We build rail trolleys that carry a robot along large shafts and rollers for laser welding and cladding.
We need a six-axis welding robot arm with its stand, as a standard unit for these trolleys.

1. Volume: 1,500 units a year.
2. Payload 24 kg at the tool face, laser head included. Reach 1,730 mm, from the vertical turning axis to the wrist centre.
3. The wrist must hold load moments of 45 N m in roll and in bend, and 25 N m about the tool face's own axis.
4. Work lies all round the trolley: the arm must make a full 360° turn, with a hard end stop.
5. Speeds: at least 170°/s in the three large axes and 360°/s in the wrist axes.
6. Repeatability 0.1 mm.
7. Tool face to suit our tooling: 62 mm boss, eight M4 on a 56 mm circle, one 4 mm pin. Later tools bring a bundle of hoses and wires up to 45 mm across, which must run inside the forearm and wrist.
8. It carries our laser head: 5 kg, four M6 threads on a 16 × 56 mm rectangle, fibre in a 64 mm conduit from overhead.
9. The stand goes on a trolley top of 850 × 1,050 mm and lifts the arm's foot at least 550 mm above it. Without the stand, the arm must fit our floor plates: four M16 bolts on a 335 mm square.
10. Arm, stand and head together: 600 kg at most.
11. Welding dust and splashed water: IP54.
12. It runs from our control cabinet (200 V three-phase servo supply, 2 kVA) and unplugs at its foot. It must hold its pose when power fails.
13. Compressed air at 5 bar and at least 15 signal wires must be available at the elbow.
14. Works cost: 18,000 euros at most, without laser head and cabinet.

# The design

**What the shoulder has to hold**

The reach fixes the skeleton. I put the shoulder 150 mm ahead of the swivel axis and make the lower arm 760 mm long. The roll axis lies 200 mm above the elbow, with the wrist centre 795 mm along it. Stretched out, that is 150 + 760 + √(200² + 795²) = 1,730 mm.

The tool face is 100 mm further on, so the payload alone loads the shoulder with 24 × 9.81 × 1.68 = 396 N m. With the arm's own weight I estimate 1,215 N m, still to be tested. A cycloidal reducer of 121 to 1 is rated at 1,225 N m, and an 18.6 N m motor gives 18.6 × 121 × 0.8 = 1,800 N m, so the reducer is the limit. The margin is under 1 %, and every kilogram beyond the elbow counts.

That decides where the wrist motors go. In the forearm they would sit close to their joints, but a motor with an 80 mm flange does not fit beside a hose passage in an arm 130 mm across. At the wrist itself, two motors of 2.9 kg would add 5.8 × 9.81 × 0.78 = 44 N m and overload the shoulder. All three go behind the elbow.

The swivel uses the same reducer as the shoulder, and swivel and elbow each have the same type of 8.3 N m motor. The swivel's motor rides on the turret, which takes one off the ratio: 8.3 × 120 × 0.8 = 797 N m. The elbow gets 671 N m through 101 to 1, behind a 600 N m reducer; the payload asks 216 N m of it. Fewer kinds of bought unit serve the cost aim. Every motor has a spring-applied brake to hold the pose without power. The shoulder's needs 1,215 / 121 = 10 N m; its rating has yet to be checked.

I make the lower arm of ductile iron. Aluminium in the same shape would save about 26 kg, but it would flex 2.4 times as far each time the arm stops.

**Driving a wrist round a 45 mm bundle**

I give the bundle a 50 mm bore. Round it lie a 53 mm guide tube, then two drive tubes with bores of 55 and 64 mm, one for twist and one for bend. The bundle has to bend freely at the wrist, so nothing may cross the middle there. The forearm ends in a fork, and each tube's bevel gear drives a pinion in one cheek. A toothed belt runs 138 mm along the cheek to a strain wave reducer on the bend axis.

The alternative is to put these reducers behind the elbow and send slow, strong torque forward. The bend joint's 178 N m peak would then pass through the bevels: even at the large gear's radius that is 178 / 0.039 = 4.6 kN on a 6 mm face. With an 80 to 1 reducer after the bevels, the pinion sees 2.2 N m, or 0.2 kN. The reducer also divides the bevels' play by 80.

The bend train is 22:60 by belt, 42:12 by bevel and 80 to 1: 62 in all. A 2.39 N m motor gives 2.39 × 62 × 0.6 = 89 N m, so the reducer's 82 N m governs. This joint also bears the twist torque, 45 + 25 = 70 N m. Twist is 48 to 1 in all and rated at 33 N m. Roll uses a hollow strain wave unit, 84 to 1 with its belt. At top speed the belt brings it about 4.2 N m and cold grease takes about 2.2, which leaves (4.2 − 2.2) × 50 = 100 N m before tooth losses. I rate it at 74. A crossed roller bearing of 100 × 150 × 20 carries the forearm.

The twist reducer lies across the tool axis, so a pair of mitre gears must follow it. Their backlash reaches the tool undivided.

I cut all bevels straight and lap them in pairs. Ground spiral gears would run better at these speeds, but six a robot work against the cost aim. But the bend pinion runs at 6.4 m/s, and the twist pinion at about 7 in combined moves, above the 5 m/s I would normally allow. This stays open: tooth wear and lubrication at that speed have to be worked out, and if they fall short, these two pairs must be ground.

**A full turn with a hard stop**

A fixed post at the back of the base loses its own width and that of the turret's lug, 64 mm at a radius of 204 mm. That is 18°, which leaves 342°. So the post slides. The lug pushes a dog whose shoe travels 40 mm either way in a pocket, and the arm stops 2° past ±180°. At the drive's peak of 2,230 N m the dog takes 10.9 kN on a lever of about 55 mm. Its 30 mm neck sees 600 N m / 2,650 mm³ = 226 MPa, which S355 bears. A runaway at full speed bends the dog, and dog and shoe are then renewed. With 24 kg at full reach I estimate 200 kg m² about the swivel, which at 197°/s carries 200 × 3.44² / 2 = 1.2 kJ. The dog can lean about 36° before it meets its keeper, and takes up 355 MPa × 4,500 mm³ × 0.63 = 1.0 kJ on the way, while the drive may still be pushing. That is too little. How much stronger dog, shoe and pocket must be has to be worked out, and the stop then tried before release; the model doesn't have the stronger stop yet.

**Making 1,500 a year**

Seven pieces are sand castings. Base, turret, lower arm and wrist body are ductile iron; elbow housing, roll housing and forearm are A356. Their hollow shapes need cores, and patterns and core boxes cost far less than dies at this volume. In return I give draft and 3 mm of stock on machined faces. The forearm's neck is 97 mm over an 89 mm bore. The payload bends it with 24 × 9.81 × 0.32 = 75 N m, only 3 MPa, but I estimate 112 MPa with the drives at their peaks, so it needs T6. Over millions of cycles even that bears only about 60 MPa, so I must still work out how often the peaks come, and thicken the neck if they are routine.

Hubs, trunnions and the roll shaft are turned from C45, and gears from 16MnCr5, case-hardened. Pulleys are turned from 6061-T6 with milled grooves. Covers are flat laser-cut sheet. The stand is welded from S235: a 410 mm square column with four angle ribs between 20 mm plates. Its top takes eight M16, and the base also has the 335 mm square of holes for the floor plates.

**Leads, assembly and service**

Power and encoder leads plug in at the back of the base and loop round the swivel in a ring-shaped trough. They rise through a covered duct, and those for the elbow and wrist motors climb the lower arm as a bundle, clamped in a covered channel. Air and 17 wires end at a plate on the elbow. No lead crosses the roll axis, so the passage stays free for the tool.

The robot goes together from the stand upward. The upper arm is built and shimmed on a bench, then slid into the elbow; its guide tube follows from behind. Each wrist motor stands on a slide with ±2.5 mm of take-up, and its belt is hooked on and checked through two hand holes. A battery behind a small hatch keeps the turn counts.

The laser head sits on a 16 mm plate at the tool face, with a mast that holds its conduit.

**Check against the brief**

- Volume: the processes suit 1,500 a year.
- Payload: to be tested with the load at the tool face; missed, by my estimate, with the 45 N m asked in bend. I estimate 1,215 of 1,225 N m at full reach with the load at the tool face. A load centred more than 10 / 235 = 0.04 m ahead of the face, or 24 kg on top of the laser head, takes the shoulder past its rating there, though far below its 3,060 N m peak. The 45 N m asked in bend puts 24 kg 0.09 m ahead, so the arm beyond the elbow must get lighter or the reducer larger.
- Reach: met, 1,730 mm.
- Wrist moments: met. Roll has 74 N m for 45, bend 82 for 70, twist 33 for 25.
- Full turn: ±180° is met. The hard stop is missed as it stands: by my sum the dog is too weak for a runaway at full speed with 24 kg at full reach. With the lower arm far forward and down, part of the turn behind would hit the connector box, so the controller must shut that zone out; the buyer has yet to agree.
- Speeds: met for one axis at a time, at least 190°/s and 410°/s (the motors allow 4,000 × 6 / 121 = 198 and 6,000 × 6 / 84 = 429). Combined wrist moves are held to 6,000 rpm at the motors, which still gives 360°/s on all three: 60 × (2 × 48.1 + 2.7) = 5,934 rpm.
- Repeatability: missed as it stands, and the weakest point. About 0.05 mm of mitre backlash at 39 mm radius is 4.4 arcmin, or 0.23 mm at the laser's exit 179 mm off the axis. If the load on the twist axis reverses, 0.1 mm is missed. The play in the mitre gears must be taken out before release, and the result tested. How to spring the mitre gear into mesh has to be worked out: at the twist drive's peak of 73 N m the teeth push it away with about 0.5 kN. The model still lacks any means of taking the play out.
- Tool face and bundle: met, with 50 mm clear. The bundle's life in bending is to be tested.
- Laser head: met; the plate takes its four M6 screws and the mast its conduit.
- Stand: met. With the 15 mm deck bolted under it, it covers 750 × 912 mm and lifts the foot 615 mm. The floor-plate holes fit.
- Mass: met, about 507 kg.
- IP54: to be tested. Lip seals, gaskets and sealant close the joints.
- Supply: the motors suit 200 V and the leads unplug at the foot. The motors' ratings add up to 8.5 kW, so the work cycle's average draw against 2 kVA is to be calculated, then tested.
- Holding without power: brakes on all six axes; to be tested under load.
- Air and wires: met, with 17 wires; the air flow is to be tested.
- Cost: not costed; a priced parts list has to be set against the 18,000 euros. Shared motors and reducers, straight bevels, sand castings and flat sheet serve it.

Two things need watching in production. The base may shrink and leave a void beside the dog's pocket, so I want early castings sectioned. The lower arm's first milling cut is deep enough to chatter, so it must be split into lighter passes.

design.py (build123d, millimetres) builds the pieces and their assembly, and ends with product, the parts list, where each made piece names the folder of its shop programs. Its other words: bodies: what moves as one, the first standing still; joins: how the copies of a body hold; joints: a tree, each at 0 in the pose drawn; stops: copies that meet at the end of a range; couples: gears, screws, belts and cables; followers: pushed along until they touch; cables: drawn only; order: each copy with the way it comes from, and how far; show: about six seconds of the product at work; stands: false if it is held, hung or bolted down; mounted: what a wall, door or bench holds; pushed: stays until it is moved on; yearly: how many are made in a year; spec: the ratings, loads, sizes and flows of such a product; drives: what moves each axis; tools: tool points with their payload; tolerances: datums, sizes and fits that matter, by piece. Part 1 of 6:

FILE: design.py
"""Six-axis arm, 24 kg, 1,730 mm reach, with a laser head, on a welded pedestal.

Each link is drawn with x forward, y to the robot's left and z up. Turned pieces and bought units lie along their own z.
"""
import math
from bisect import bisect
from collections import namedtuple
from functools import cache
from itertools import accumulate

from build123d import *


# ---------------------------------------------------------------- kinds of machined feature
# "way" is the side that the tool comes from; "at" lies on the face where the feature begins.
Land = namedtuple("Land", "way at w h")
Seat = namedtuple("Seat", "way at d depth lead", defaults=[0])
Pocket = namedtuple("Pocket", "way at rounds depth")  # its outline is the hull of rounds (u, v, radius)
Groove = namedtuple("Groove", "way at d bore depth")  # a ring in a face
Undercut = namedtuple("Undercut", "way at d bore depth")  # behind a bore, which a disc cutter passes
Holes = namedtuple("Holes", "way at d depth kind through", defaults=["drill", False])  # drill, tap, ream or spot
WAYS = {"+X": (1, 0, 0), "-X": (-1, 0, 0), "+Y": (0, 1, 0), "-Y": (0, -1, 0), "+Z": (0, 0, 1), "-Z": (0, 0, -1)}
ACROSS = {"X": Plane.YZ, "Y": Plane.XZ, "Z": Plane.XY}
PITCH = {3: 0.5, 4: 0.7, 5: 0.8, 6: 1, 8: 1.25, 10: 1.5, 12: 1.75, 16: 2}
CLEAR = {3: 3.4, 4: 4.5, 5: 5.5, 6: 6.6, 8: 9, 10: 11, 12: 13.5, 16: 18}
CAP_HEAD = {3: (5.5, 2.5), 4: (7, 3), 5: (8.5, 4), 6: (10, 5), 8: (13, 6), 10: (16, 8), 12: (18, 10), 16: (24, 14)}  # ISO 4762: head, key
BUTTON_HEAD = {3: (5.7, 2), 4: (7.6, 2.5), 5: (9.5, 3)}  # ISO 7380: head, key
WASHER = {4: (4.3, 9, 0.8), 5: (5.3, 10, 1), 6: (6.4, 12, 1.6), 12: (13, 24, 2.5), 16: (17, 30, 3)}  # ISO 7089: bore, outside, thickness
KEYS = {6: (2.5, 2.8), 10: (3, 3.3)}  # DIN 6885, by width: how far the key stands out of the shaft, depth of the hub's keyway
KEYWAY_PLAY = 0.05  # the wrist motors' pulleys slide on by hand, D10 over a key of h9, and a set screw clamps each


def polar(r, angle):
    return r * math.cos(math.radians(angle)), r * math.sin(math.radians(angle))


def spaced(count, first=0):
    return [first + 360 * k / count for k in range(count)]


def on(axis, origin, spots):
    """Points (u, v) on the plane across an axis: y and z across X, x and z across Y, x and y across Z."""
    return [Vector(origin) + ACROSS[axis].from_local_coords(spot) for spot in spots]


def ring(axis, centre, circle, angles):
    return on(axis, centre, [polar(circle / 2, angle) for angle in angles])


def corners(u, v, about=(0, 0)):
    return [(about[0] + a * u, about[1] + b * v) for a, b in ((1, 1), (-1, 1), (-1, -1), (1, -1))]


# ---------------------------------------------------------------- axes and pose
J2_AHEAD, J2_HEIGHT, LOWER_LENGTH, J4_RISE, UPPER_LENGTH, FLANGE_REACH = 150, 505, 760, 200, 795, 100
POSE = {"J1": -1, "J2": 29, "J3": 9, "J4": 0, "J5": -38, "J6": 0}  # from upright and level; positive bends forward and down
RANGE = {"J1": (-180, 180), "J2": (-105, 155), "J3": (-160, 86), "J4": (-200, 200), "J5": (-150, 150), "J6": (-455, 455)}
PASSAGE = 50  # clear way through J4, J5 and J6
STOCK = 3  # on machined faces of sand castings; where cores form a straight wall, their boxes add half a degree of draft, which is not drawn
SLIP, EASY, PRESS, TIGHT = 0.02, 0.06, 0.045, 0.02  # on the radius: play of a close and of an easy spigot, interference of a large and of a small press fit
SNUG = 0.005  # on the radius: one ring of each bearing is so tight (k5, N7); the other slides in or on its seat (H7, h6)
SHIM_T, NIP = 1, 0.03  # shims are chosen to measure; one that clamps a ring is thicker than its gap by the nip
DOWEL_PLAY = 0.02  # on the diameter: the hole that slides over a dowel, which is pressed into the other piece
PIN_PLAY = 0.05  # the same where a piece slides over several pins at once, or over a diamond pin
PIN_POSITION = 0.03  # the zone in which the axis of such a pin's hole lies
INDEX_PLAY = 0.2  # on the diameter: the hole for a dowel that only indexes a bolted flange, which its spigot centres
DIAMOND_LAND, DIAMOND_W = 1 / 6, 2 / 3  # of a diamond pin's diameter; it takes up three times its play either way across its lands
DIAMOND_PRESS = 0.025  # on the diameter: its shank is p6 in a hole of H7
EDGE_BREAK = 0.4  # milled round deck, pedestal plates, dust ring, duct cover, arm cover and forearm, and not drawn; smaller pieces are tumbled

# ---------------------------------------------------------------- bought drive units
Motor = namedtuple("Motor", "name flange length pilot pilot_h circle screw shaft shaft_l plate key socket")
LARGE = Motor("Large motor", 180, 189, 114.3, 3, 200, 12, 32, 40, 18, 10, 40)
MEDIUM = Motor("Medium motor", 130, 145, 110, 6, 145, 8, 22, 20, 12, 6, 23)
SMALL = Motor("Small motor", 80, 125, 70, 3, 90, 6, 19, 35, 8, 6, 17)
LONG = SMALL._replace(name="Long motor", length=165)
ENCODER_SOCKET, SOCKET_L, PLUG_L = 12, 8, 26
Reducer = namedtuple("Reducer", "name flange body carrier length seat top circle screw out_circle out_screw crank race")
MAIN = Reducer("Main reducer", 221, 186, 156, 80, 28, 52, 204, 8, 136, 10, 44, 12)
MINOR = Reducer("Elbow reducer", 183, 152, 124, 70, 26, 46, 168, 6, 106, 8, 36, 8)
CASE_ANGLES, CRANK_ANGLES, POST_ANGLES = spaced(20, 9), spaced(3), spaced(3, 60)
CARRIER_ANGLES = spaced(18)[1:]  # the dowel has the first place; case and carrier screws hold five times the rated torque
PINS, THROW, SUN_R, PLANET_W, CARRIER_DOWEL = 40, 1.3, 11, 8, 8
ORING_CORD, ORING_OUT, ORING_DEEP = 2, 2, 1.5  # face seals round each pilot
HUB_ORING, CARRIER_ORING = 116, 72  # bores of those on the carriers' faces
# strain wave component sets of the high-torque series, for J5 and J6
Cup = namedtuple("Cup", "size outside wide length pitch room circle screw boss boss_t bore out_circle out_screw")
BEND_CUP = Cup(25, 85, 10, 31.8, 63.5, 66, 75, 4, 40, 3.5, 20, 30, 5)
TWIST_CUP = Cup(20, 70, 7.5, 25.3, 50.8, 53, 62, 3, 32, 3, 16, 24, 4)

# ---------------------------------------------------------------- pedestal; z = 0 is the robot's mounting face
DECK_L, DECK_W, DECK_T, DECK_AHEAD = 712, 912, 15, 34
PEDESTAL_H, PEDESTAL_T = 600, 20
SOLE_L, SOLE_W, SOLE_CORNER, SOLE_HOLE = 720, 640, 90, 15
TOP_R, TOP_W = 320, 528
COLUMN, COLUMN_WALL, RIB_LEG, RIB_WALL = 410, 8, 70, 6
COLUMN_H = PEDESTAL_H - 2 * PEDESTAL_T
PEDESTAL_VENT = 300
SOLE_BOLTS = corners(295, 140) + corners(190, 275) + [(295, 0), (-295, 0), (0, 290), (0, -290)]
BASE_BOLTS = corners(187, 144) + corners(144, 187)
BASE_SQUARE = corners(335 / 2, 335 / 2)
BASE_PINS = [(130, -170), (-130, -170)]  # a round pin locates the base and a diamond pin clocks it
BASE_PIN_D, BASE_PIN_L, BASE_PIN_SUNK = 12, 30, 16
PIN_COLLAR_D, PIN_COLLAR_T, PIN_COLLAR_ROOM = 16, 3, 0.5  # the diamond pin's collar lies in a counterbore, shut in by the base
DECK_TAPS = Holes("+Z", on("Z", (0, 0, DECK_T), SOLE_BOLTS), 12, DECK_T, "tap", True)
TOP_CUTS = [Holes("+Z", on("Z", (0, 0, PEDESTAL_T), BASE_BOLTS), 16, PEDESTAL_T, "tap", True),
            Holes("+Z", on("Z", (0, 0, PEDESTAL_T), BASE_PINS), BASE_PIN_D, PEDESTAL_T, "ream", True)]
TOP_COLLAR_SEAT = Seat("+Z", (*BASE_PINS[1], PEDESTAL_T), PIN_COLLAR_D + 2 * PIN_COLLAR_ROOM, PIN_COLLAR_T + PIN_COLLAR_ROOM)

# ---------------------------------------------------------------- base
FOOT, FOOT_T, FOOT_WAIST = 424, 22, 200
DRUM_R, DRUM_TOP_R, DRUM_H, DRUM_WALL, DRUM_MOUTH_R = 178, 169, 204, 8, 153
POST_R, J1_SEAT = 114, 184  # the post inside the drum that carries the reducer
BOX_W, BOX_H, BOX_BACK, GASKET_T, PANEL_T = 292, 148, -312, 1, 3  # connector box
BOX_MOUTH, BOX_NECK_W, BOX_NECK_H = (256, 114), 222, 136
TOWER_AT, TOWER_L, TOWER_W, TOWER_H = (-280, 22), 60, 226, 200
DUST_RING_T, DUST_RING_CIRCLE, DUST_RING_ANGLES = 3, 326, spaced(12, 15)
V_RING_H, V_RING_FREE, V_RING_FITTED = 6.5, 10.5, 8  # V-ring, type L
PANEL_SCREWS = corners(136, 64) + [(0, 64), (0, -64)]
LID_SCREWS = corners(24, 106) + [(24, 0), (-24, 0)]
GREASE_FLOOR, GREASE_FLOOR_T, GREASE_INLET, GREASE_TUBE_Z = J1_SEAT - 40, 10, (-56, -12), 26  # J1 is greased from below, through a tube from the connector plate
# J1 stop: the turret's lug pushes a dog, whose shoe slides in a pocket behind the drum, and is stopped 2 degrees past either limit.
DOG_AT, DOG_TRAVEL, DOG_NECK, DOG_PIN, DOG_TOP, DOG_PLAY, DOG_LEAN = Vector(-204, 0, 172), 40, 30, 22, 231, 0.5, 18
SHOE_W, SHOE_L, SHOE_T, DOG_BUFFER_D, DOG_BUFFER_L = 48, 110, 28, 36, 20
KEEPER, KEEPER_T = [(-42, -107), (40, -107), (40, -62), (30, -14), (30, 14), (40, 62), (40, 107), (-42, 107)], 20
KEEPER_SCREWS = corners(32, 62) + corners(32, 98) + [(-32, 0)]
BASE_KEEPER_TAPS = Holes("+Z", on("Z", DOG_AT, KEEPER_SCREWS), 8, 18, "tap")
BASE_GREASE_TAP = Holes("-Z", [Vector(*GREASE_INLET, GREASE_FLOOR - GREASE_FLOOR_T)], 10, GREASE_FLOOR_T, "tap", True)
BASE_CASE_TAPS = Holes("+Z", ring("Z", (0, 0, J1_SEAT), MAIN.circle, CASE_ANGLES), MAIN.screw, 19, "tap")
BASE_DUST_RING_TAPS = Holes("+Z", ring("Z", (0, 0, DRUM_H), DUST_RING_CIRCLE, DUST_RING_ANGLES), 5, 11, "tap")
BASE_LID_TAPS = Holes("+Z", on("Z", (*TOWER_AT, TOWER_H), LID_SCREWS), 4, 9, "tap")
BASE_PANEL_TAPS = Holes("-X", on("X", (BOX_BACK, 0, BOX_H / 2), PANEL_SCREWS), 5, 10, "tap")
BASE_EARTH_TAP = Holes("-X", [Vector(BOX_BACK + 80, 105, 24)], 5, 11, "tap")  # its land is kept bare of paint
BASE_BOLT_HOLES = Holes("+Z", on("Z", (0, 0, FOOT_T - 1), BASE_BOLTS), 18, FOOT_T - 1, "drill", True)
BASE_CUTS = [Land("-Z", (-52, 0, 0), 540, 430),
             Holes("-Z", on("Z", (0, 0, 0), BASE_SQUARE), 18, FOOT_T, "drill", True),
             Holes("-Z", on("Z", (0, 0, 0), BASE_PINS), BASE_PIN_D, FOOT_T, "ream", True),
             Land("+Z", (0, 0, DRUM_H), 350, 350), Land("+Z", (*TOWER_AT, TOWER_H), TOWER_L + 4, TOWER_W + 4),
             Seat("+Z", (0, 0, J1_SEAT + STOCK), 2 * POST_R + 6, STOCK), Seat("+Z", (0, 0, J1_SEAT), MAIN.body, 20, 1),
             Holes("+Z", on("Z", (0, 0, FOOT_T), BASE_BOLTS), 30.5, 1, "spot"), BASE_BOLT_HOLES, BASE_CASE_TAPS, BASE_DUST_RING_TAPS, BASE_LID_TAPS,
             *[Pocket("+Z", DOG_AT + (0, 0, STOCK), [(*at, 11) for at in rim], STOCK) for rim in (corners(26, 108, (-6, 0)), *([(20, side * 16), (39, side * 108), (20, side * 108)] for side in (1, -1)))],
             Pocket("+Z", DOG_AT, [(*at, 11) for at in corners((SHOE_W + DOG_PLAY) / 2 - 11, SHOE_L / 2 + DOG_TRAVEL - 11)], SHOE_T + DOG_PLAY), BASE_KEEPER_TAPS,
             BASE_GREASE_TAP, Holes("-X", [Vector(-POST_R, GREASE_INLET[1], GREASE_TUBE_Z)], 12, 12, "drill", True), BASE_PANEL_TAPS, BASE_EARTH_TAP]
# connector plate, seen from behind
Housing = namedtuple("Housing", "at length holes window modules")  # bulkhead housings of the heavy-duty B series
POWER, SIGNAL = Housing((-53, 0), 140, 130, 112, 6), Housing((-108, 0), 80, 70, 52, 2)  # sizes 24 B and 6 B
HOUSING_W, HOUSING_HOLES, HOUSING_WINDOW, HOUSING_H, HOUSING_FLANGE = 43, 32, 35, 29, 5
MODULE_W, MODULE_T, MODULE_BACK = 34.2, 14.6, 8  # the contact modules unclip; on the finished harness they pass the turret's slot edgewise, one by one
MODULE_LUG, MODULE_LUG_AT = 0.6, (6, 10)  # a sprung lug on either side catches in the frame
USER_AT, USER_D, USER_SCREWS = (2, -20), 29, [(13, 13), (-13, -13)]  # shell size 20, 17 poles
AIR_AT, AIR_D = (-4, 30), 16
GREASE_AT, GREASE_D = (108, 43), 10
INSERT_W = 20  # the user connector's insert unclips too
HATCH = [(32, -52), (128, -52), (128, 30), (97, 30), (97, -5), (32, -5)]
HATCH_SCREWS = [(37, -10), (37, -47), (123, -47), (123, 25)]
BATTERY_AT, BATTERY, BATTERY_SCREWS = (80, -28), (64, 30, 18), [(54, -28), (106, -28)]
BLANK_AT, BLANK = (56, 26), (64, 44)
BLANK_SCREWS = corners(27, 17, BLANK_AT)
BOARD_W, BOARD_L, BOARD_T, BOARD_SCREWS, STANDOFF_L = 34, 120, 1.6, corners(12, 55), 12
BOARD_HEADERS, BOARD_PIN_PITCH = (40, 10, -16, -40), 2.5  # along the board: battery, turn counters, encoders, controller
CONNECTOR_SCREWS = [at for size in (POWER, SIGNAL) for at in corners(HOUSING_HOLES / 2, size.holes / 2, size.at)]
RELIEF_AT, RELIEF, RELIEF_SCREWS, PILLAR_L = (-16, -10), (34, 92, 6), [(-24, -50), (-24, 30)], 115  # takes the J1 loop's pull off the connectors
PANEL_CUTS = [Holes("+Z", on("Z", (0, 0, PANEL_T), HATCH_SCREWS + BLANK_SCREWS), 3, PANEL_T, "tap", True), Holes("+Z", on("Z", (0, 0, PANEL_T), CONNECTOR_SCREWS), 4, PANEL_T, "tap", True),
              Holes("+Z", on("Z", (*USER_AT, PANEL_T), USER_SCREWS), 3, PANEL_T, "tap", True)]

# ---------------------------------------------------------------- turret
J1_OUT = J1_SEAT + MAIN.length - MAIN.seat
HUB_D, HUB_T, HUB_RECESS, HUB_CIRCLE = 230, 35, 5, 208  # it holds the J1 motor so high that the input gear's hub clears the carrier by 7.5
HUB_TOP = J1_OUT - HUB_RECESS + HUB_T
HUB_ANGLES, HUB_VENT_ANGLE, HUB_VENT_Z = spaced(12, 15), 120, 14
HUB_CARRIER_ANGLES = [angle for angle in CARRIER_ANGLES if abs(angle % 90 - 45) > 10 and angle != HUB_VENT_ANGLE]  # clear of the motor's screws and the grease outlet
HUB_VENT_AT = polar(98, HUB_VENT_ANGLE)
HUB_VENT = [Holes("+X", [Vector(HUB_D / 2, 0, HUB_VENT_Z)], 5, (HUB_D - MEDIUM.pilot) / 2 + 1, "drill", True), Holes("+X", [Vector(HUB_D / 2, 0, HUB_VENT_Z)], 6, 9, "tap")]  # turned to its angle
DISC_R, DISC_LOW, DISC_TOP, SKIRT_R = 185, 238, 254, 150
BARREL_R, HOOD_WALL, WEB_OUT, WEB_IN = 140, 11, -92, -78
J2_SEAT, J2_MOTOR, J2_BOSS = -100, 40, 164
DUCT_R, DUCT_IN_R, DUCT_TOP, DUCT_FROM, DUCT_TO, COVER_T = 218, 117, 294, 112, 272, 2
SLOT_R, SLOT_W, SLOT_FROM, SLOT_TO = 131, 24, 138, 176  # the harness comes up here
DUCT_SCREWS = [polar(DUCT_R - 6, angle) for angle in (120, 155, 190, 225, 265)]
HOSE_D, GROMMET_D, HOSE_FOOT, LEAD_HOLE = 38, 52, polar(168, 255), polar(151, 146)
HOSE_CLIP_ANGLE = 315  # a clip under the duct cover's last screw holds the harness down, so that the lower arm passes over it
PAD_AT, PAD_SCREWS = (112, -168), [(-24, 22), (-24, -22)]
PAD_HORN, PAD_HORN_END = [(-12, -8), (23, -8), (23, 43), (11, 55), (-12, 55)], -39  # J2's forward stop: the pad caps a horn that is cast on web and shelf
REAR_PAD_AT, REAR_PAD_D, REAR_PAD_L, REAR_PAD_LEAN = Vector(28, -150, 342), 40, 15, 10  # J2's backward stop; it leans to meet the arm squarely
REAR_PAD_SEAT = Pos(REAR_PAD_AT) * Rot(0, -REAR_PAD_LEAN, 0)
DUCT_CLIP_R, DUCT_CLIP_ANGLE, DUCT_FLOOR, HARNESS_CLIP_TAB = 160, 216, DISC_LOW + 8, 32
CLAMP_ANGLE, CLAMP, CLAMP_AT, CLAMP_SCREWS = (SLOT_FROM + SLOT_TO) / 2, (44, 92, 8), (12, 0), [(26, 36), (26, -36)]  # over the slot, it grips the J1 loop's moving end
SHOULDER = Vector(J2_AHEAD, 0, J2_HEIGHT)
TURRET_HUB_TAPS = Holes("-Z", ring("Z", (0, 0, HUB_TOP), HUB_CIRCLE, HUB_ANGLES), 8, 16, "tap")
TURRET_CASE_TAPS = Holes("-Y", ring("Y", SHOULDER + (0, J2_SEAT, 0), MAIN.circle, CASE_ANGLES), MAIN.screw, 19, "tap")
TURRET_MOTOR_TAPS = Holes("+Y", ring("Y", SHOULDER + (0, J2_MOTOR, 0), LARGE.circle, spaced(4, 45)), LARGE.screw, 20, "tap")
TURRET_DUCT_TAPS = Holes("+Z", on("Z", (0, 0, DUCT_TOP), DUCT_SCREWS), 5, 10, "tap")
TURRET_PAD_HOLES = Holes("-Z", on("Z", (*PAD_AT, DISC_LOW + 1), PAD_SCREWS), CLEAR[6], DISC_TOP - DISC_LOW - 1, "drill", True)
TURRET_GREASE = Holes("+Z", [SHOULDER + (0, 22, J2_BOSS / 2 + 17)], 10, 12, "tap")
TURRET_VENT = Holes("+Z", [Vector(*HUB_VENT_AT, HUB_TOP + 24)], 10, 24, "tap", True)
TURRET_REAR_PAD_TAP = Holes("+Z", [Vector(0, 0, 0)], 8, 17, "tap")  # square to the pad's seat
EYE_BOLTS, EYE_PAD_TOP = [(116, 144), (104, 178)], DISC_TOP + 5
TURRET_EYE_TAPS = Holes("+Z", on("Z", (0, 0, EYE_PAD_TOP), EYE_BOLTS), 12, EYE_PAD_TOP - DISC_LOW, "tap", True)
TURRET_CLIP_TAP = Holes("+Z", [Vector(*polar(DUCT_CLIP_R + HARNESS_CLIP_TAB, DUCT_CLIP_ANGLE), DUCT_FLOOR)], 5, DUCT_FLOOR - DISC_LOW, "tap", True)
TURRET_CLAMP_TAPS = Holes("+Z", [Vector(SLOT_R + u, v, DUCT_FLOOR).rotate(Axis.Z, CLAMP_ANGLE) for u, v in CLAMP_SCREWS], 5, DUCT_FLOOR - DISC_LOW, "tap", True)
SKIRT_LOW = DRUM_H - 4
V_RING_SEAT = Groove("-Z", (0, 0, SKIRT_LOW), 2 * SKIRT_R + 28, 2 * SKIRT_R, DRUM_H + DUST_RING_T + V_RING_FITTED - SKIRT_LOW)  # with a shoulder behind the ring
TURRET_CUTS = [Seat("-Z", (0, 0, DISC_LOW), HUB_D, HUB_TOP - DISC_LOW, 1), V_RING_SEAT, TURRET_HUB_TAPS,
               Holes("-Z", on("Z", (*PAD_AT, DISC_LOW), PAD_SCREWS), 13, 1, "spot"), TURRET_PAD_HOLES,
               Seat("-Y", SHOULDER + (0, J2_SEAT - 2, 0), MAIN.flange + 5, 2), Seat("-Y", SHOULDER + (0, J2_SEAT, 0), MAIN.body, 20, 1),
               Seat("-Y", SHOULDER + (0, J2_SEAT + 20, 0), MAIN.carrier + 3, 9), TURRET_CASE_TAPS,
               Seat("+Y", SHOULDER + (0, J2_MOTOR + STOCK, 0), 236, STOCK), Seat("+Y", SHOULDER + (0, J2_MOTOR, 0), LARGE.pilot, 8, 0.5), TURRET_MOTOR_TAPS,
               TURRET_DUCT_TAPS, TURRET_EYE_TAPS, TURRET_VENT, TURRET_CLIP_TAP, TURRET_CLAMP_TAPS, TURRET_GREASE, Holes("+Z", [TURRET_GREASE.at[0] - (0, 0, 15)], 6, 33, "drill", True)]
HUB_CUTS = [Holes("+Z", ring("Z", (0, 0, HUB_T), MAIN.out_circle, HUB_CARRIER_ANGLES), 17, 11, "spot"),
            Holes("+Z", ring("Z", (0, 0, HUB_T - 11), MAIN.out_circle, HUB_CARRIER_ANGLES), CLEAR[10], HUB_T - 11 - HUB_RECESS, "drill", True),
            Holes("+Z", ring("Z", (0, 0, HUB_T), MEDIUM.circle, spaced(4, 45)), MEDIUM.screw, HUB_T - HUB_RECESS, "tap", True),
            Holes("-Z", ring("Z", (0, 0, 0), HUB_CIRCLE, HUB_ANGLES), 14.5, 9, "spot"),
            Holes("-Z", ring("Z", (0, 0, 9), HUB_CIRCLE, HUB_ANGLES), CLEAR[8], HUB_T - 9, "drill", True),
            Holes("-Z", ring("Z", (0, 0, HUB_RECESS), MAIN.out_circle, [0]), CARRIER_DOWEL, 9, "ream"),
            Holes("+Z", [Vector(*HUB_VENT_AT, HUB_T)], 16.5, ORING_DEEP, "spot"), Holes("+Z", [Vector(*HUB_VENT_AT, HUB_T - ORING_DEEP)], 4, HUB_T - ORING_DEEP - HUB_VENT_Z)]

# ---------------------------------------------------------------- lower arm; J2 is the origin
# rows: along the arm, back to front, outer to inner face, fullness
LOWER_ROWS = [(-128, -128, 128, -208, -106, 5), (10, -128, 128, -212, -106, 5), (100, -116, 112, -224, -106, 4.5), (190, -102, 74, -228, -108, 4),
              (280, -98, 50, -234, -124, 4), (370, -98, 38, -250, -150, 4), (460, -98, 34, -256, -168, 4), (540, -95, 35, -250, -170, 4),
              (620, -88, 48, -228, -150, 4), (690, -88, 76, -200, -118, 4.5), (750, -92, 92, -180, -104, 5), (852, -92, 92, -172, -104, 5)]
LOWER_ENDS = (128, 92)
LOWER_ROOM = [(70, -121, 119, -220, -106, 4.6), *LOWER_ROWS[2:10]]
LOWER_WALL, LOWER_WEB = 7, 20
J2_OUT = J2_SEAT - (MAIN.length - MAIN.seat)
J3_SEAT = -56
J3_OUT = J3_SEAT - (MINOR.length - MINOR.seat)
CHANNEL_X, CHANNEL_W, CHANNEL_FLOOR, RAIL_T, RAIL_TOP, RAIL_FROM, RAIL_TO = -30, 52, -216, 14, -261, 250, 550
LOWER_WINDOWS = [(-24, 250, 60), (-28, 500, 60), (-24, 580, 30)]  # x, z, diameter
ARM_COVER_SCREWS = corners((CHANNEL_W + RAIL_T) / 2, 135) + [((CHANNEL_W + RAIL_T) / 2 * side, 0) for side in (1, -1)]
RAIL_MIDDLE = (CHANNEL_X, RAIL_TOP, (RAIL_FROM + RAIL_TO) / 2)
BUFFER_R, BUFFER_D, BUFFER_POST, BUFFER_L, BUFFER_SEAT = 120, 46, 24, 25, -116  # J3 stop: a urethane sleeve on a post of the casting
BUFFER_AT = Vector(0, BUFFER_SEAT, LOWER_LENGTH - BUFFER_R)
LOWER_J2_HOLES = Holes("-Y", ring("Y", (0, J2_OUT - LOWER_WEB, 0), MAIN.out_circle, CARRIER_ANGLES), CLEAR[10], LOWER_WEB, "drill", True)
LOWER_J3_HOLES = Holes("-Y", ring("Y", (0, J3_OUT - LOWER_WEB, LOWER_LENGTH), MINOR.out_circle, CARRIER_ANGLES), CLEAR[8], LOWER_WEB, "drill", True)
LOWER_GREASE = Holes("-Y", [Vector(0, J2_OUT - LOWER_WEB, 0), Vector(0, J3_OUT - LOWER_WEB, LOWER_LENGTH)], 10, LOWER_WEB - ORING_DEEP, "tap", True)
LOWER_COVER_TAPS = Holes("-Y", on("Y", RAIL_MIDDLE, ARM_COVER_SCREWS), 5, 10, "tap")
LOWER_CUTS = [Seat("+Y", (0, J2_OUT + 5, 0), MAIN.carrier, 5, 1), Seat("+Y", (0, J3_OUT + 5, LOWER_LENGTH), MINOR.carrier, 5, 1),
              *[Seat("+Y", at, CARRIER_ORING + 2 * ORING_CORD, ORING_DEEP) for at in ((0, J2_OUT, 0), (0, J3_OUT, LOWER_LENGTH))],
              Holes("+Y", [Vector(MAIN.out_circle / 2, J2_OUT, 0), Vector(MINOR.out_circle / 2, J3_OUT, LOWER_LENGTH)], CARRIER_DOWEL, 9, "ream"),
              Groove("+Y", BUFFER_AT + (0, BUFFER_L, 0), BUFFER_D + 3, BUFFER_POST, BUFFER_L),
              Land("-Y", RAIL_MIDDLE, 100, 360), Seat("-Y", LOWER_GREASE.at[0] - (0, 2, 0), 160, 2), Seat("-Y", LOWER_GREASE.at[1] - (0, 2, 0), 124, 2),
              LOWER_J2_HOLES, LOWER_J3_HOLES, LOWER_GREASE, LOWER_COVER_TAPS]

# ---------------------------------------------------------------- gears and belts
ROLL_RATIO, BEND_RATIO, TWIST_RATIO, MAIN_RATIO, MINOR_RATIO = 50, 80, 50, 121, 101
Bevel = namedtuple("Bevel", "teeth mate shift module face play", defaults=[2, 6, 0.12])
BEVEL_TIP, BEVEL_ROOT, BEVEL_SHIFT = 0.8, 1.1, 0.3  # in modules
BEND_PINION, TWIST_PINION = Bevel(12, 42, BEVEL_SHIFT), Bevel(12, 34, BEVEL_SHIFT)
BEND_RING, TWIST_RING = (Bevel(pinion.mate, pinion.teeth, -pinion.shift) for pinion in (BEND_PINION, TWIST_PINION))
MITRE = Bevel(31, 31, 0, 2.5, 11, 0.025)  # shimmed to 0.02 of backlash at its tightest tooth; with the run-out of hardening that is 0.05 on average, 4.4 arcmin
Belt = namedtuple("Belt", "pitch teeth width small large land back groove deep")
REAR_BELT = Belt(5, 77, 9, 22, 60, 0.57, 1.1, 3, 2.2)  # HTD 385-5M-9
ROLL_BELT = Belt(5, 86, 9, 38, 64, 0.57, 1.1, 3, 2.2)  # HTD 430-5M-9
CHEEK_BELT = Belt(3, 140, 6, 48, 48, 0.38, 0.8, 2, 1.3)  # 420-3MGT-6; the belts' teeth and grooves are plain shapes


def belt_lay(belt):
    """Pitch radii, centre distance, slant of the runs, and the angle of a groove on each pulley."""
    r1, r2 = (n * belt.pitch / math.tau for n in (belt.small, belt.large))
    slant = 0
    for _ in range(20):
        centres = (belt.pitch * belt.teeth - math.pi * (r1 + r2) - 2 * slant * (r2 - r1)) / (2 * math.cos(slant))
        slant = math.asin((r2 - r1) / centres)
    first, second = belt.pitch / 2 / r1, (centres * math.cos(slant) - belt.pitch / 2) / r2
    return r1, r2, centres, slant, 90 + math.degrees(slant + first), 90 + math.degrees(slant + second)


ROLL_CENTRES, REAR_CENTRES, CHEEK_CENTRES = (belt_lay(belt)[2] for belt in (ROLL_BELT, REAR_BELT, CHEEK_BELT))
WRIST_MOTORS = [(ROLL_CENTRES, 0), (0, REAR_CENTRES), (-REAR_CENTRES, 0)]  # y, z from the J4 axis: J4, J5, J6

# ---------------------------------------------------------------- stations along J4, from above J3
PLATE_BACK, CASING_BACK, CASING_FRONT, ROLL_SEAT, ROLL_BEARING, NOSE_END, ROLL_FACE, ARM_JOINT = 80, 95, 213, 207, 240, 278, 289, 380
TWIST_PULLEY_AT, BEND_PULLEY_AT, INNER_BEARING, ROLL_PULLEY_AT, ROLL_INPUT, REAR_BEARING, FRONT_BEARING = 87, 111, 115, 126, 158, 295, 450
TWIST_TUBE_AT, BEND_TUBE_AT, TWIST_DOGS, BEND_DOGS, TUBE_SPRING_L = 97, 128, 102.5, 143, 3
INNER_SIZE = (60, 78, 10)  # 6812; a shim on each side of its outer ring, 2 in all, moves the twist tube in the bend tube and sets its ring gear
APEX = UPPER_LENGTH - CHEEK_CENTRES
SLOT_END = UPPER_LENGTH - 108
GUIDE_D, COLLAR_D = 53, 60

# ---------------------------------------------------------------- elbow housing; J3 is the origin
ELBOW_R, ELBOW_OUT, J3_MOTOR = 104, -88, -6
CASING_R, CASING_WALL, CASING_PILOT, CASING_CIRCLE, CASING_ANGLES = 128, 8, 200, 220, spaced(8, 22.5)
NECK = [(78, -44), (128, -44), (207, 92), (207, 150), (97, 150), (97, 100), (78, 78)]
NECK_RIGHT, NECK_LEFT = -76, 62
RACK_H, RACK_W, RACK_L, RACK_T, RACK_X = 168, 156, 106, 5, 148  # equipment plate on two posts
RACK_SCREWS = corners(42, 64)
USER_PLATE_AT, USER_PLATE = (134, NECK_LEFT, 42), [(-50, -62), (-8, -62), (44, 30), (-50, 30)]
USER_PLATE_SCREWS, ELBOW_USER_AT, ELBOW_AIR_AT = [(-44, -56), (-12, -56), (32, 24), (-44, 24)], (-8, 2), (-24, -33)
USER_PLATE_TAPS = Holes("+Z", on("Z", (*ELBOW_USER_AT, PANEL_T), USER_SCREWS), 3, PANEL_T, "tap", True)
USER_WAY, USER_WAY_D = (117, 62), 26  # where the user lines enter the neck
PLATE_SCREWS = [(side * u, v) for side in (1, -1) for u, v in ((69, 97), (97, 69), (45, -53))]
PLATE_DOWELS, PLATE_FOOT = [(72, 72), (-86, -52)], -60
BRACKET_T, BRACKET_SCREWS, BRACKET_KNEE, HARNESS_CLIP_AT, HARNESS_CLIP_ANGLE = 10, [(-70, 70), (-84, 84)], (-138, 134), (-204, -4), 54
# each wrist motor stands on a slide, x toward the J4 axis, which moves in to take its belt and out to tension it
SLIDE_T, BELT_TAKE_UP, SLIDE_SCREWS = 6, 2.5, corners(17, 48, (-3, 0))
SLIDE = [(40, -34), (40, 34), (20, 55), (-28, 55), (-40, 37), (-40, -37), (-28, -55), (20, -55)]
MOTOR_FACE = PLATE_BACK - SLIDE_T
# the belts are hooked on and gauged through two hand holes, on the right and under the equipment plate
HAND_HOLE, HAND_COVER, HAND_SCREWS = (62, 52), (84, 72), corners(36, 30)
HAND_HOLES = {way: Vector(144, 0, J4_RISE) + Vector(WAYS[way]) * (CASING_R + 1) for way in ("-Y", "+Z")}
BRACKET_END = tuple(Vector(HARNESS_CLIP_AT) + polar(HARNESS_CLIP_TAB, HARNESS_CLIP_ANGLE + 90))[:2]
CLIP_SPACER_D, CLIP_SPACER_L = 10, 12  # in front of the bracket; it keeps clip and harness off the lower arm with J3 hard on its buffer
HARNESS_CLIP_X = PLATE_BACK + CLIP_SPACER_L - HOSE_D / 2
BRACKET_CUTS = [Holes("+Z", [Vector(*BRACKET_END, BRACKET_T)], 5, BRACKET_T, "tap", True), Holes("+Z", on("Z", (0, 0, BRACKET_T), BRACKET_SCREWS), CLEAR[6], BRACKET_T, "drill", True)]
CASING = Vector(0, 0, J4_RISE)
ELBOW_CASE_TAPS = Holes("-Y", ring("Y", (0, J3_SEAT, 0), MINOR.circle, CASE_ANGLES), MINOR.screw, 17, "tap")
ELBOW_MOTOR_TAPS = Holes("+Y", ring("Y", (0, J3_MOTOR, 0), MEDIUM.circle, spaced(4, 45)), MEDIUM.screw, 20, "tap", True)
ELBOW_USER_TAPS = Holes("+Y", on("Y", USER_PLATE_AT, USER_PLATE_SCREWS), 4, 10, "tap")
ELBOW_GREASE = Holes("+Y", [Vector(0, J3_MOTOR, -73)], 10, 10, "tap")
ELBOW_ROLL_TAPS = Holes("+X", ring("X", CASING + (CASING_FRONT, 0, 0), CASING_CIRCLE, CASING_ANGLES), 8, 16, "tap")
ELBOW_PLATE_TAPS = Holes("-X", on("X", CASING + (CASING_BACK, 0, 0), PLATE_SCREWS), 6, 12, "tap")
ELBOW_DOWEL_HOLES = Holes("-X", on("X", CASING + (CASING_BACK, 0, 0), PLATE_DOWELS), 6, 16, "ream", True)
ELBOW_HAND_TAPS = [Holes(way, on(way[1], at, HAND_SCREWS), 4, 8, "tap") for way, at in HAND_HOLES.items()]
ELBOW_RACK_TAPS = Holes("+Z", on("Z", CASING + (RACK_X, 0, RACK_H), RACK_SCREWS), 6, 13, "tap")
ELBOW_BOSS_TAPS = Holes("+Y", on("Y", CASING + (152, 134, 0), [(0, 64), (0, -64)]), 8, 14, "tap")
ELBOW_CUTS = [Seat("-Y", (0, ELBOW_OUT, 0), MINOR.flange + 4, J3_SEAT - ELBOW_OUT), Seat("-Y", (0, J3_SEAT, 0), MINOR.body, 30, 1), ELBOW_CASE_TAPS,
              Pocket("+Y", (0, J3_MOTOR + STOCK, 0), [*[(*at, 14) for at in corners(54, 54)], (0, -72, 14)], STOCK),
              Seat("+Y", (0, J3_MOTOR, 0), MEDIUM.pilot, 21, 0.5), ELBOW_MOTOR_TAPS, ELBOW_GREASE, Holes("+Y", ELBOW_GREASE.at, 5, 20, "drill", True), ELBOW_USER_TAPS,
              Land("+X", CASING + (CASING_FRONT, 0, 0), 260, 260), Seat("+X", CASING + (CASING_FRONT, 0, 0), CASING_PILOT, 25, 1), ELBOW_ROLL_TAPS,
              Pocket("-X", CASING + (CASING_BACK - STOCK, 0, 0), [(side * u, v, 12) for side in (1, -1) for u, v in ((130, PLATE_FOOT + 11), (110, 122))], STOCK), ELBOW_PLATE_TAPS, ELBOW_DOWEL_HOLES,
              *[Pocket(way, CASING + (RACK_X, side * RACK_W / 2, RACK_H), [(-56, 11, 11), (56, 11, 11)], 38) for way, side in (("+Y", 1), ("-Y", -1))], ELBOW_RACK_TAPS, ELBOW_BOSS_TAPS, *ELBOW_HAND_TAPS]
PLATE_T = CASING_BACK - PLATE_BACK
PLATE_SLIDE_TAPS = Holes("-Z", [Plane((*at, 0), -Vector(at), (0, 0, 1)).from_local_coords(screw) for at in WRIST_MOTORS for screw in SLIDE_SCREWS], 5, PLATE_T, "tap", True)
PLATE_BRACKET_TAPS = Holes("-Z", on("Z", (0, 0, 0), BRACKET_SCREWS), 6, PLATE_T, "tap", True)
PLATE_CUTS = [*[Seat("-Z", (*at, 0), SMALL.pilot + 2, PLATE_T) for at in WRIST_MOTORS], Seat("-Z", (0, 0, 0), 63, 4, 0.5), Seat("-Z", (0, 0, 4), GUIDE_D + 4, PLATE_T - 4),
              Holes("-Z", [tip for at in WRIST_MOTORS for tip in ring("Z", (*at, 0), SMALL.circle, spaced(4, 45))], SMALL.screw + 2 * BELT_TAKE_UP, 3, "spot"),
              PLATE_SLIDE_TAPS, PLATE_BRACKET_TAPS, Holes("-Z", on("Z", (0, 0, 0), PLATE_SCREWS), CLEAR[6], PLATE_T, "drill", True),
              Holes("-Z", on("Z", (0, 0, 0), PLATE_DOWELS), 6 + PIN_PLAY, PLATE_T, "ream", True), Seat("+Z", (0, 0, PLATE_T), 78, 9)]
SLIDE_TAPS = Holes("-Z", ring("Z", (0, 0, 0), SMALL.circle, spaced(4, 45)), SMALL.screw, SLIDE_T, "tap", True)
# ---------------------------------------------------------------- upper arm
NOSE_R, ROLL_FLANGE_R, ARM_R, ARM_PILOT = 82, 78, 65, 100
ROLL_CASE_CIRCLE, ROLL_OUT_CIRCLE, ROLL_IN_CIRCLE = 178, 87, 84
ROLL_SHOULDER = 20 + SHIM_T  # the flexspline's boss clamps the bearing's inner ring against it, through a shim
ROLL_PILOT, ROLL_PILOT_L = 76, 4  # the shaft's spigot centres the flexspline, H6 on h6
# J4's grease goes in on the right, through the reducer and the crossed roller bearing, and out underneath
ROLL_INLET, ROLL_OUTLET = Holes("-X", [Vector(-CASING_R, 0, 12)], 6, 8, "tap"), Holes("-Y", [Vector(0, -NOSE_R - 5, 56)], 6, 8, "tap")
ROLL_GREASE_WAYS = [Holes(port.way, port.at, d, depth, "drill", True) for port, d, depth in ((ROLL_INLET, 4.5, 54), (ROLL_OUTLET, 3, 21))]
ARM_CIRCLE, ARM_ANGLES = 143, spaced(16, 11.25)
FOREARM_CIRCLE, FOREARM_ANGLES, FOREARM_FLANGE = 118, [pocket + step for pocket in spaced(4, 45) for step in (-13, 0, 13)], 12
SEAT_STEPS, SEAT_R = [(25, 43.7), (35.4, 37.2)], 3.2  # the washers' seats are milled from four sides, each half pocket in two steps: across, and out from the axis
ROLL_HOUSING_CUTS = [Holes("-Z", ring("Z", (0, 0, 0), ROLL_CASE_CIRCLE, CASING_ANGLES), 6, 12, "tap"), ROLL_INLET, ROLL_OUTLET, *ROLL_GREASE_WAYS,
                     Holes("-Z", ring("Z", (0, 0, CASING_FRONT - ROLL_SEAT), CASING_CIRCLE, CASING_ANGLES), CLEAR[8], 12, "drill", True)]
ROLL_SHAFT_L, ARM_TUBE_L = ROLL_FACE - ROLL_BEARING, ARM_JOINT - ROLL_FACE
ROLL_SHAFT_CUTS = [Holes("+Z", ring("Z", (0, 0, ROLL_SHAFT_L), ARM_CIRCLE, ARM_ANGLES), 6, 10, "tap", True),
                   Holes("+Z", ring("Z", (0, 0, ROLL_SHAFT_L - 10), ROLL_OUT_CIRCLE, spaced(8)), CLEAR[6], ROLL_SHAFT_L - 10, "drill", True),
                   Holes("+Z", ring("Z", (0, 0, ROLL_SHAFT_L), ARM_CIRCLE, [270]), 4, 6, "ream")]
ARM_TUBE_CUTS = [Holes("-Z", ring("Z", (0, 0, 0), ARM_CIRCLE, ARM_ANGLES), CLEAR[6], 11, "drill", True), Holes("-Z", ring("Z", (0, 0, 0), ARM_CIRCLE, [270]), 4, 6, "ream"),
                 Holes("+Z", ring("Z", (0, 0, ARM_TUBE_L), FOREARM_CIRCLE, FOREARM_ANGLES), 6, 19, "tap"), Holes("+Z", ring("Z", (0, 0, ARM_TUBE_L), FOREARM_CIRCLE, [270]), 4, 6, "ream")]
# the forearm's origin is its rear face
FORK_J5, FORK_APEX, FORK_SLOT = UPPER_LENGTH - ARM_JOINT, APEX - ARM_JOINT, SLOT_END - ARM_JOINT
FORK_OUT, FORK_R = 81, 55
FORK_IN, FORK_SEAT, CHEEK_FLOOR, FORK_FLOOR, NECK_R, NECK_STEP, GEAR_WAY, GEAR_ROOM = 57, 58.5, 64.5, 68, 48, 195, 89, 92
CHEEK_GASKET_T = 1
CHEEK_POCKET = [(0, 0, 44), (-82, 26.5, 11), (-82, -26.5, 11), (-CHEEK_CENTRES, 0, 27)]
CHEEK_WELL = [(-69, 27, 11), (-69, -27, 11), *CHEEK_POCKET[1:]]  # deeper, for the idler and the pinion's retainer
CHEEK_OUTLINE = [(0, 0, FORK_R), (-CHEEK_CENTRES, 0, 35.5)]
FORK_OUTLINE = [(FORK_J5, 0, FORK_R + 0.5), (148, 0, 18)]
CHEEK_SCREWS = [*[polar(50.5, angle) for angle in spaced(8, -112.5)[:6]], (-58, 43.2), (-58, -43.2), (-98, 38.1), (-98, -38.1), (-138, 31), (-138, -31), (-168.5, 0)]
STUB_D, STUB_FROM, STUB_END, STUB_CIRCLE, CHEEK_PULLEY_AT, CHEEK_PULLEY_T, PINION_SEAT = 20, 66, 76, 12, 72, 8.5, 46
# each pinion runs in two 6805, between its collar and a snap ring; a shim at each end, 1 in all, sets its depth in the mesh
PINION_BEARING, PINION_SPACER, PINION_SHIM_T, PINION_RING, PINION_SEAL = (25, 37, 7), 3, 0.5, (24, 27.6, 1.2), (STUB_D, 28, 4)
PINION_TOP = PINION_SEAT + 2 * PINION_BEARING[2] + PINION_SPACER
SEAL_BACK, SEAL_LIP = CHEEK_PULLEY_AT - 1.5, 1  # the four shaft seals under the belts are pressed in from the grease side, against a lip
FORK_SIDES, CUPS = {"+Y": 1, "-Y": -1}, {"+Y": BEND_CUP, "-Y": TWIST_CUP}
TRUNNION_D, TRUNNION_CIRCLE, TRUNNION_ANGLES, TRUNNION_DOWEL = 103, 95, spaced(8), 193  # a steel trunnion inside each cheek carries the wrist and a circular spline
FORK_TRUNNION_HOLES = {way: Holes(way, ring("Y", (FORK_J5, side * FORK_FLOOR, 0), TRUNNION_CIRCLE, TRUNNION_ANGLES), CLEAR[4], FORK_FLOOR - FORK_SEAT, "drill", True) for way, side in FORK_SIDES.items()}
RETAINER_D, RETAINER_T, RETAINER_CIRCLE, RETAINER_ANGLES = 53, 3, 45, spaced(4, 45)

FORK_RETAINER_TAPS = {way: Holes(way, ring("Y", (FORK_APEX, side * CHEEK_FLOOR, 0), RETAINER_CIRCLE, RETAINER_ANGLES), 3, 9, "tap") for way, side in FORK_SIDES.items()}
# a plain roller inside each belt: its arm swings out by up to 11, which takes up 1.8 of belt, and its screw clamps it; drawn let off
IDLER_D, IDLER_ARM, IDLER_ARM_T, IDLER_SEAT, IDLER_BEARING = 40, 26, 6, 8.5, (5, 16, 5)
IDLER_PIVOT = (-101, belt_lay(CHEEK_BELT)[0] - CHEEK_BELT.land - 0.8 * CHEEK_BELT.deep - IDLER_D / 2)
IDLER_CUTS = [Holes("+Z", [Vector(-IDLER_ARM, 0, IDLER_SEAT)], 5, IDLER_SEAT, "tap", True), Holes("+Z", [Vector(0, 0, IDLER_ARM_T)], CLEAR[5], IDLER_ARM_T, "drill", True)]
FORK_IDLER_TAPS = {way: Holes(way, [Vector(FORK_J5 + IDLER_PIVOT[0], side * CHEEK_FLOOR, -side * IDLER_PIVOT[1])], 5, CHEEK_FLOOR - FORK_IN, "tap", True) for way, side in FORK_SIDES.items()}
FORK_COVER_TAPS = {way: Holes(way, on("Y", (FORK_J5, side * FORK_OUT, 0), CHEEK_SCREWS), 3, 7, "tap") for way, side in FORK_SIDES.items()}
FOREARM_GREASE = Holes("-Z", [Vector(x, 0, -NECK_R - 7) for x in (NECK_STEP + 28, FORK_APEX + 8)], 6, 10, "tap", True)  # outlet and inlet of the bevel gears' room
PLUG_STOCK, PLUG_SEAT_D = 2, 17  # the bosses of the M6 plugs are cast so much higher, and spot-faced


def plug_seat(ports):
    return Holes(ports.way, [at + Vector(WAYS[ports.way]) * PLUG_STOCK for at in ports.at], PLUG_SEAT_D, PLUG_STOCK, "spot")


FRONT_SEAT_END = FRONT_BEARING - ARM_JOINT + 10 + TUBE_SPRING_L
FOREARM_SEATS = [Pocket(way, Vector(WAYS[way]) * (ARM_R + 2), [(FOREARM_FLANGE + SEAT_R, side * v, SEAT_R) for v in (start, ARM_R - 9)], ARM_R + 2 - floor)
                 for way in ("+Y", "-Y", "+Z", "-Z") for side in (1, -1) for start, floor in SEAT_STEPS]
FOREARM_CUTS = [*FOREARM_SEATS, Land("-X", (0, 0, 0), 140, 140), Seat("-X", (0, 0, 0), ARM_PILOT, 4, 0.5), Seat("-X", (4, 0, 0), 92, FRONT_BEARING - ARM_JOINT - 6),
                Seat("-X", (FRONT_BEARING - ARM_JOINT - 2, 0, 0), 90, 12 + TUBE_SPRING_L, 0.5), Seat("-X", (FRONT_SEAT_END, 0, 0), 86.6, 9),
                Holes("-X", ring("X", (0, 0, 0), FOREARM_CIRCLE, FOREARM_ANGLES), CLEAR[6], FOREARM_FLANGE, "drill", True),
                Holes("-X", ring("X", (0, 0, 0), FOREARM_CIRCLE, [270]), 4, 6, "ream"), Seat("+X", (FORK_SLOT, 0, 0), COLLAR_D, 6.5, 0.5), plug_seat(FOREARM_GREASE), FOREARM_GREASE,
                *[cut for way, side in FORK_SIDES.items() for cut in (
                    Land(way, (FORK_J5 - 75, side * FORK_OUT, 0), 280, 116),
                    Holes(way, ring("Y", (FORK_J5, side * FORK_OUT, 0), TRUNNION_CIRCLE, TRUNNION_ANGLES), 9.6, FORK_OUT - FORK_FLOOR, "spot"),
                    Pocket(way, (FORK_J5, side * FORK_OUT, 0), CHEEK_POCKET, FORK_OUT - FORK_FLOOR), Pocket(way, (FORK_J5, side * FORK_FLOOR, 0), CHEEK_WELL, FORK_FLOOR - CHEEK_FLOOR),
                    Seat(way, (FORK_J5, side * FORK_FLOOR, 0), CUPS[way].outside, FORK_FLOOR - FORK_IN + 1, 0.5), Undercut(way, (FORK_J5, side * FORK_SEAT, 0), 2 * FORK_R + 3, CUPS[way].outside, 4),
                    Seat(way, (FORK_APEX, side * CHEEK_FLOOR, 0), PINION_BEARING[1], CHEEK_FLOOR - PINION_SEAT, 0.5), Seat(way, (FORK_APEX, side * PINION_SEAT, 0), PINION_BEARING[1] - 3, 6), FORK_TRUNNION_HOLES[way],
                    Holes(way, ring("Y", (FORK_J5, side * FORK_FLOOR, 0), TRUNNION_CIRCLE, [-side * TRUNNION_DOWEL]), 4, FORK_FLOOR - FORK_SEAT, "ream", True),
                    FORK_RETAINER_TAPS[way], FORK_IDLER_TAPS[way], FORK_COVER_TAPS[way])]]
STUB_TAPS = Holes("+Z", ring("Z", (0, 0, STUB_END), STUB_CIRCLE, spaced(3)), 3, 6.5, "tap")
BEND_HUB, TWIST_HUB, TUBE_LAP = 52, 53, 15  # from the apex to the end of each drive tube

# ---------------------------------------------------------------- wrist; its centre is the origin
EAR_IN, EAR_OUT, EAR_R, WRIST_FACE, WRIST_CORNER, WRIST_BARREL, WRIST_THROAT, WRIST_END, CAP_END, TWIST_BEARING = 25.5, 51.5, 55, 108, 22, 47, 20.5, 77, 95, 58
EAR_BEARING, FLANGE_BEARING = (88.9, 101.6, 6.35), (70, 100, 13)
EAR_SEAT = EAR_OUT - EAR_BEARING[2]
TOOL_BOSS, TOOL_CIRCLE, TOOL_ANGLES = 62, 56, spaced(8, 22.5)
CAP_SCREWS = [polar(57.5, corner + step) for corner in spaced(4, 45) for step in (-9, 9)]
CUP_TOP, CUP_PIN, SPLINE_ANGLES = 64, 3, spaced(12, 15)
BEND_FACE, TWIST_FACE = CUP_TOP - BEND_CUP.length, CUP_TOP - TWIST_CUP.length
CAM_SEAL, SHIELD_T = (35, 45, 5), FORK_FLOOR - CUP_TOP  # a shaft seal on the ground neck of each wave generator
CAM_HUB, CAM_CIRCLE, CAM_BEARINGS, AXLE_D, AXLE_END = 23, 29, (55, 72.5), 10, 77.5  # each wave generator runs on an axle in its reducer's output
AXLE_PILOT, AXLE_FLANGE_T = 12, 4  # of the twist axle
MITRE_NOSE, MITRE_FRONT, MITRE_DISH, MITRE_BEARING, MITRE_SHIM_T, MITRE_TOE, MITRE_ROOM = 28.5, 33, 36, 42.5, 0.5, 58, 83  # the mitre gear has a bearing on each side of its teeth
SLEEVE_FROM, SLEEVE_SEAT, SLEEVE_COLLAR, SLEEVE_END, SLEEVE_SEAL_AT, SLEEVE_SEAL = 21.5, 28, 30, 57, 50.5, (GUIDE_D, 63, 4)


def cup_holes(cup, way, level, depth, tapped=True):
    """The eight screws and four pins of a flexspline's boss. The screws' clamp carries the working torque, and the pins a collision."""
    centre = Vector(WAYS[way]) * level
    return [Holes(way, ring(way[1], centre, cup.out_circle, spaced(8, 22.5)), *((cup.out_screw, depth, "tap") if tapped else (CLEAR[cup.out_screw], depth, "drill")), True),
            Holes(way, ring(way[1], centre, cup.out_circle + 2, spaced(4, 45)), CUP_PIN if tapped else CUP_PIN + PIN_PLAY, depth, "ream", True)]


WRIST_OUTPUT_TAPS, WRIST_PIN_HOLES = cup_holes(BEND_CUP, "+Y", BEND_FACE, BEND_FACE - EAR_IN)
WRIST_CAP_TAPS = Holes("+X", on("X", (WRIST_END, 0, 0), CAP_SCREWS), 5, 12, "tap")
WRIST_GREASE = [Holes(way, [Vector(42, 0, 0) + Vector(WAYS[way]) * (WRIST_BARREL + 2)], 6, 8, "tap", True) for way in ("+Z", "-Z")]  # one room for the mitre gears and both reducers
WRIST_CUTS = [Land("+X", (WRIST_END, 0, 0), WRIST_FACE + 6, WRIST_FACE + 6), Seat("+X", (WRIST_END, 0, 0), FLANGE_BEARING[1], WRIST_END - TWIST_BEARING + SHIM_T, 0.5),
              Seat("+X", (TWIST_BEARING - SHIM_T, 0, 0), MITRE_ROOM, TWIST_BEARING - SHIM_T - SLEEVE_SEAT), Seat("+X", (SLEEVE_SEAT, 0, 0), GUIDE_D, SLEEVE_SEAT - SLEEVE_FROM + 2, 0.5), WRIST_CAP_TAPS,
              *[cut for way, side in FORK_SIDES.items() for cut in (
                  Seat(way, (0, side * (EAR_OUT + 5), 0), 2 * EAR_R + 2, 5), Seat(way, (0, side * EAR_OUT, 0), EAR_BEARING[1] - 2 * SNUG, EAR_BEARING[2], 0.5), Seat(way, (0, side * EAR_SEAT, 0), 97, 0.5))],
              Seat("+Y", (0, EAR_SEAT - 0.5, 0), BEND_CUP.room, EAR_SEAT - 0.5 - BEND_FACE),
              Holes("+Y", [Vector(0, BEND_FACE, 0)], BEND_CUP.bore - 4, BEND_FACE - EAR_IN, "ream", True), WRIST_OUTPUT_TAPS, WRIST_PIN_HOLES,
              Seat("-Y", (0, 0.5 - EAR_SEAT, 0), MITRE_ROOM + 1, EAR_SEAT + 0.5 - MITRE_DISH), Groove("-Y", (0, 1 - MITRE_DISH, 0), MITRE_ROOM + 1, 54, MITRE_DISH - MITRE_NOSE - 1.5),
              Seat("-Y", (0, 1 - MITRE_DISH, 0), 47, MITRE_DISH - 1 - MITRE_NOSE, 0.5), Seat("-Y", (0, -MITRE_NOSE, 0), 43, 0.5), *map(plug_seat, WRIST_GREASE), *WRIST_GREASE]
CAP_AT, CAP_T = WRIST_END + 0.3, 10.7  # its flange stays clear of the body, so that the screws clamp the bearing's outer ring
CAP_CUTS = [Holes("+Z", on("Z", (0, 0, CAP_T), CAP_SCREWS), 9.5, 5.5, "spot"), Holes("+Z", on("Z", (0, 0, CAP_T - 5.5), CAP_SCREWS), CLEAR[5], CAP_T - 5.5, "drill", True)]
TOOL_CUTS = [Holes("+Z", ring("Z", (0, 0, FLANGE_REACH), TOOL_CIRCLE, TOOL_ANGLES), 4, 8, "tap"), Holes("+Z", ring("Z", (0, 0, FLANGE_REACH), TOOL_CIRCLE, [90]), 4, 6, "ream")]
SLEEVE_SEAL_GROOVE = Undercut("-Z", (0, 0, SLEEVE_SEAL_AT), SLEEVE_SEAL[1], GUIDE_D + 1, SLEEVE_SEAL[2])
NUT_D, NUT_FROM, NUT_TO, NUT_T = 68, TWIST_BEARING + FLANGE_BEARING[2], 80, 8  # M68 x 1
NUT_HOLES = Holes("+Z", ring("Z", (0, 0, NUT_T), NUT_D + 5, spaced(6)), 2.5, 3)  # for a pin socket
MITRE_CUTS, MITRE_NOSE_CUTS = cup_holes(TWIST_CUP, "+Z", TWIST_FACE, TWIST_FACE - MITRE_DISH, False), cup_holes(TWIST_CUP, "-Z", -MITRE_NOSE, MITRE_DISH - MITRE_NOSE)

# ---------------------------------------------------------------- laser head; seen from the front, z = 0 is the back of its plate
HEAD_PLATE, HEAD_PLATE_AT, HEAD_PLATE_T, HEAD_PILOT = (170, 116), (-42, -12), 16, 4
HEAD_SCREWS, MAST_SCREWS = corners(8, 28, (-99, -28)), [(-44, 34), (-112, 34)]
MAST, MAST_AT, MAST_T = (104, 244), (-74, 144), 6
FIBRE_U, FIBRE_W, CONDUIT_R, CONDUIT_FOOT = -77, 54, 32, 86
CLIP_HEIGHTS, CLIP_SPAN = (170, 248), 42
CLIP_SCREWS = [(FIBRE_U + side * CLIP_SPAN, high) for high in CLIP_HEIGHTS for side in (1, -1)]
HEAD_PLATE_CUTS = [Seat("-Z", (0, 0, 0), TOOL_BOSS + 2 * EASY, HEAD_PILOT, 0.5), Seat("-Z", (0, 0, HEAD_PILOT), 44, HEAD_PLATE_T - HEAD_PILOT),
                   Holes("-Z", ring("Z", (0, 0, HEAD_PILOT), TOOL_CIRCLE, TOOL_ANGLES), CLEAR[4], 6, "drill", True),
                   Holes("-Z", ring("Z", (0, 0, HEAD_PILOT), TOOL_CIRCLE, [90]), 4, 4.5, "ream"),
                   Holes("-Z", on("Z", (0, 0, 0), HEAD_SCREWS), 11, 6.5, "spot"), Holes("-Z", on("Z", (0, 0, 6.5), HEAD_SCREWS), CLEAR[6], HEAD_PLATE_T - 6.5, "drill", True),
                   Holes("-Z", on("Z", (0, 0, 0), MAST_SCREWS), 6, HEAD_PLATE_T, "tap", True), Holes("+Z", ring("Z", (0, 0, HEAD_PLATE_T), TOOL_CIRCLE, TOOL_ANGLES), 7.5, 6, "spot")]
MAST_TAPS = Holes("+Z", on("Z", (0, 0, MAST_T), CLIP_SCREWS), 5, MAST_T, "tap", True)
GALVOS = [(18, 66), (74, 66)]  # across, out from the plate


# ================================================================ shapes that pieces share
def facing(way, at):
    """The plane through a point that looks the given way."""
    return Plane(Vector(at), ACROSS[way[1]].x_dir, WAYS[way])


def across(axis, level):
    """The sketch plane across an axis."""
    return Plane(Vector(WAYS["+" + axis]) * level, ACROSS[axis].x_dir, ACROSS[axis].z_dir)
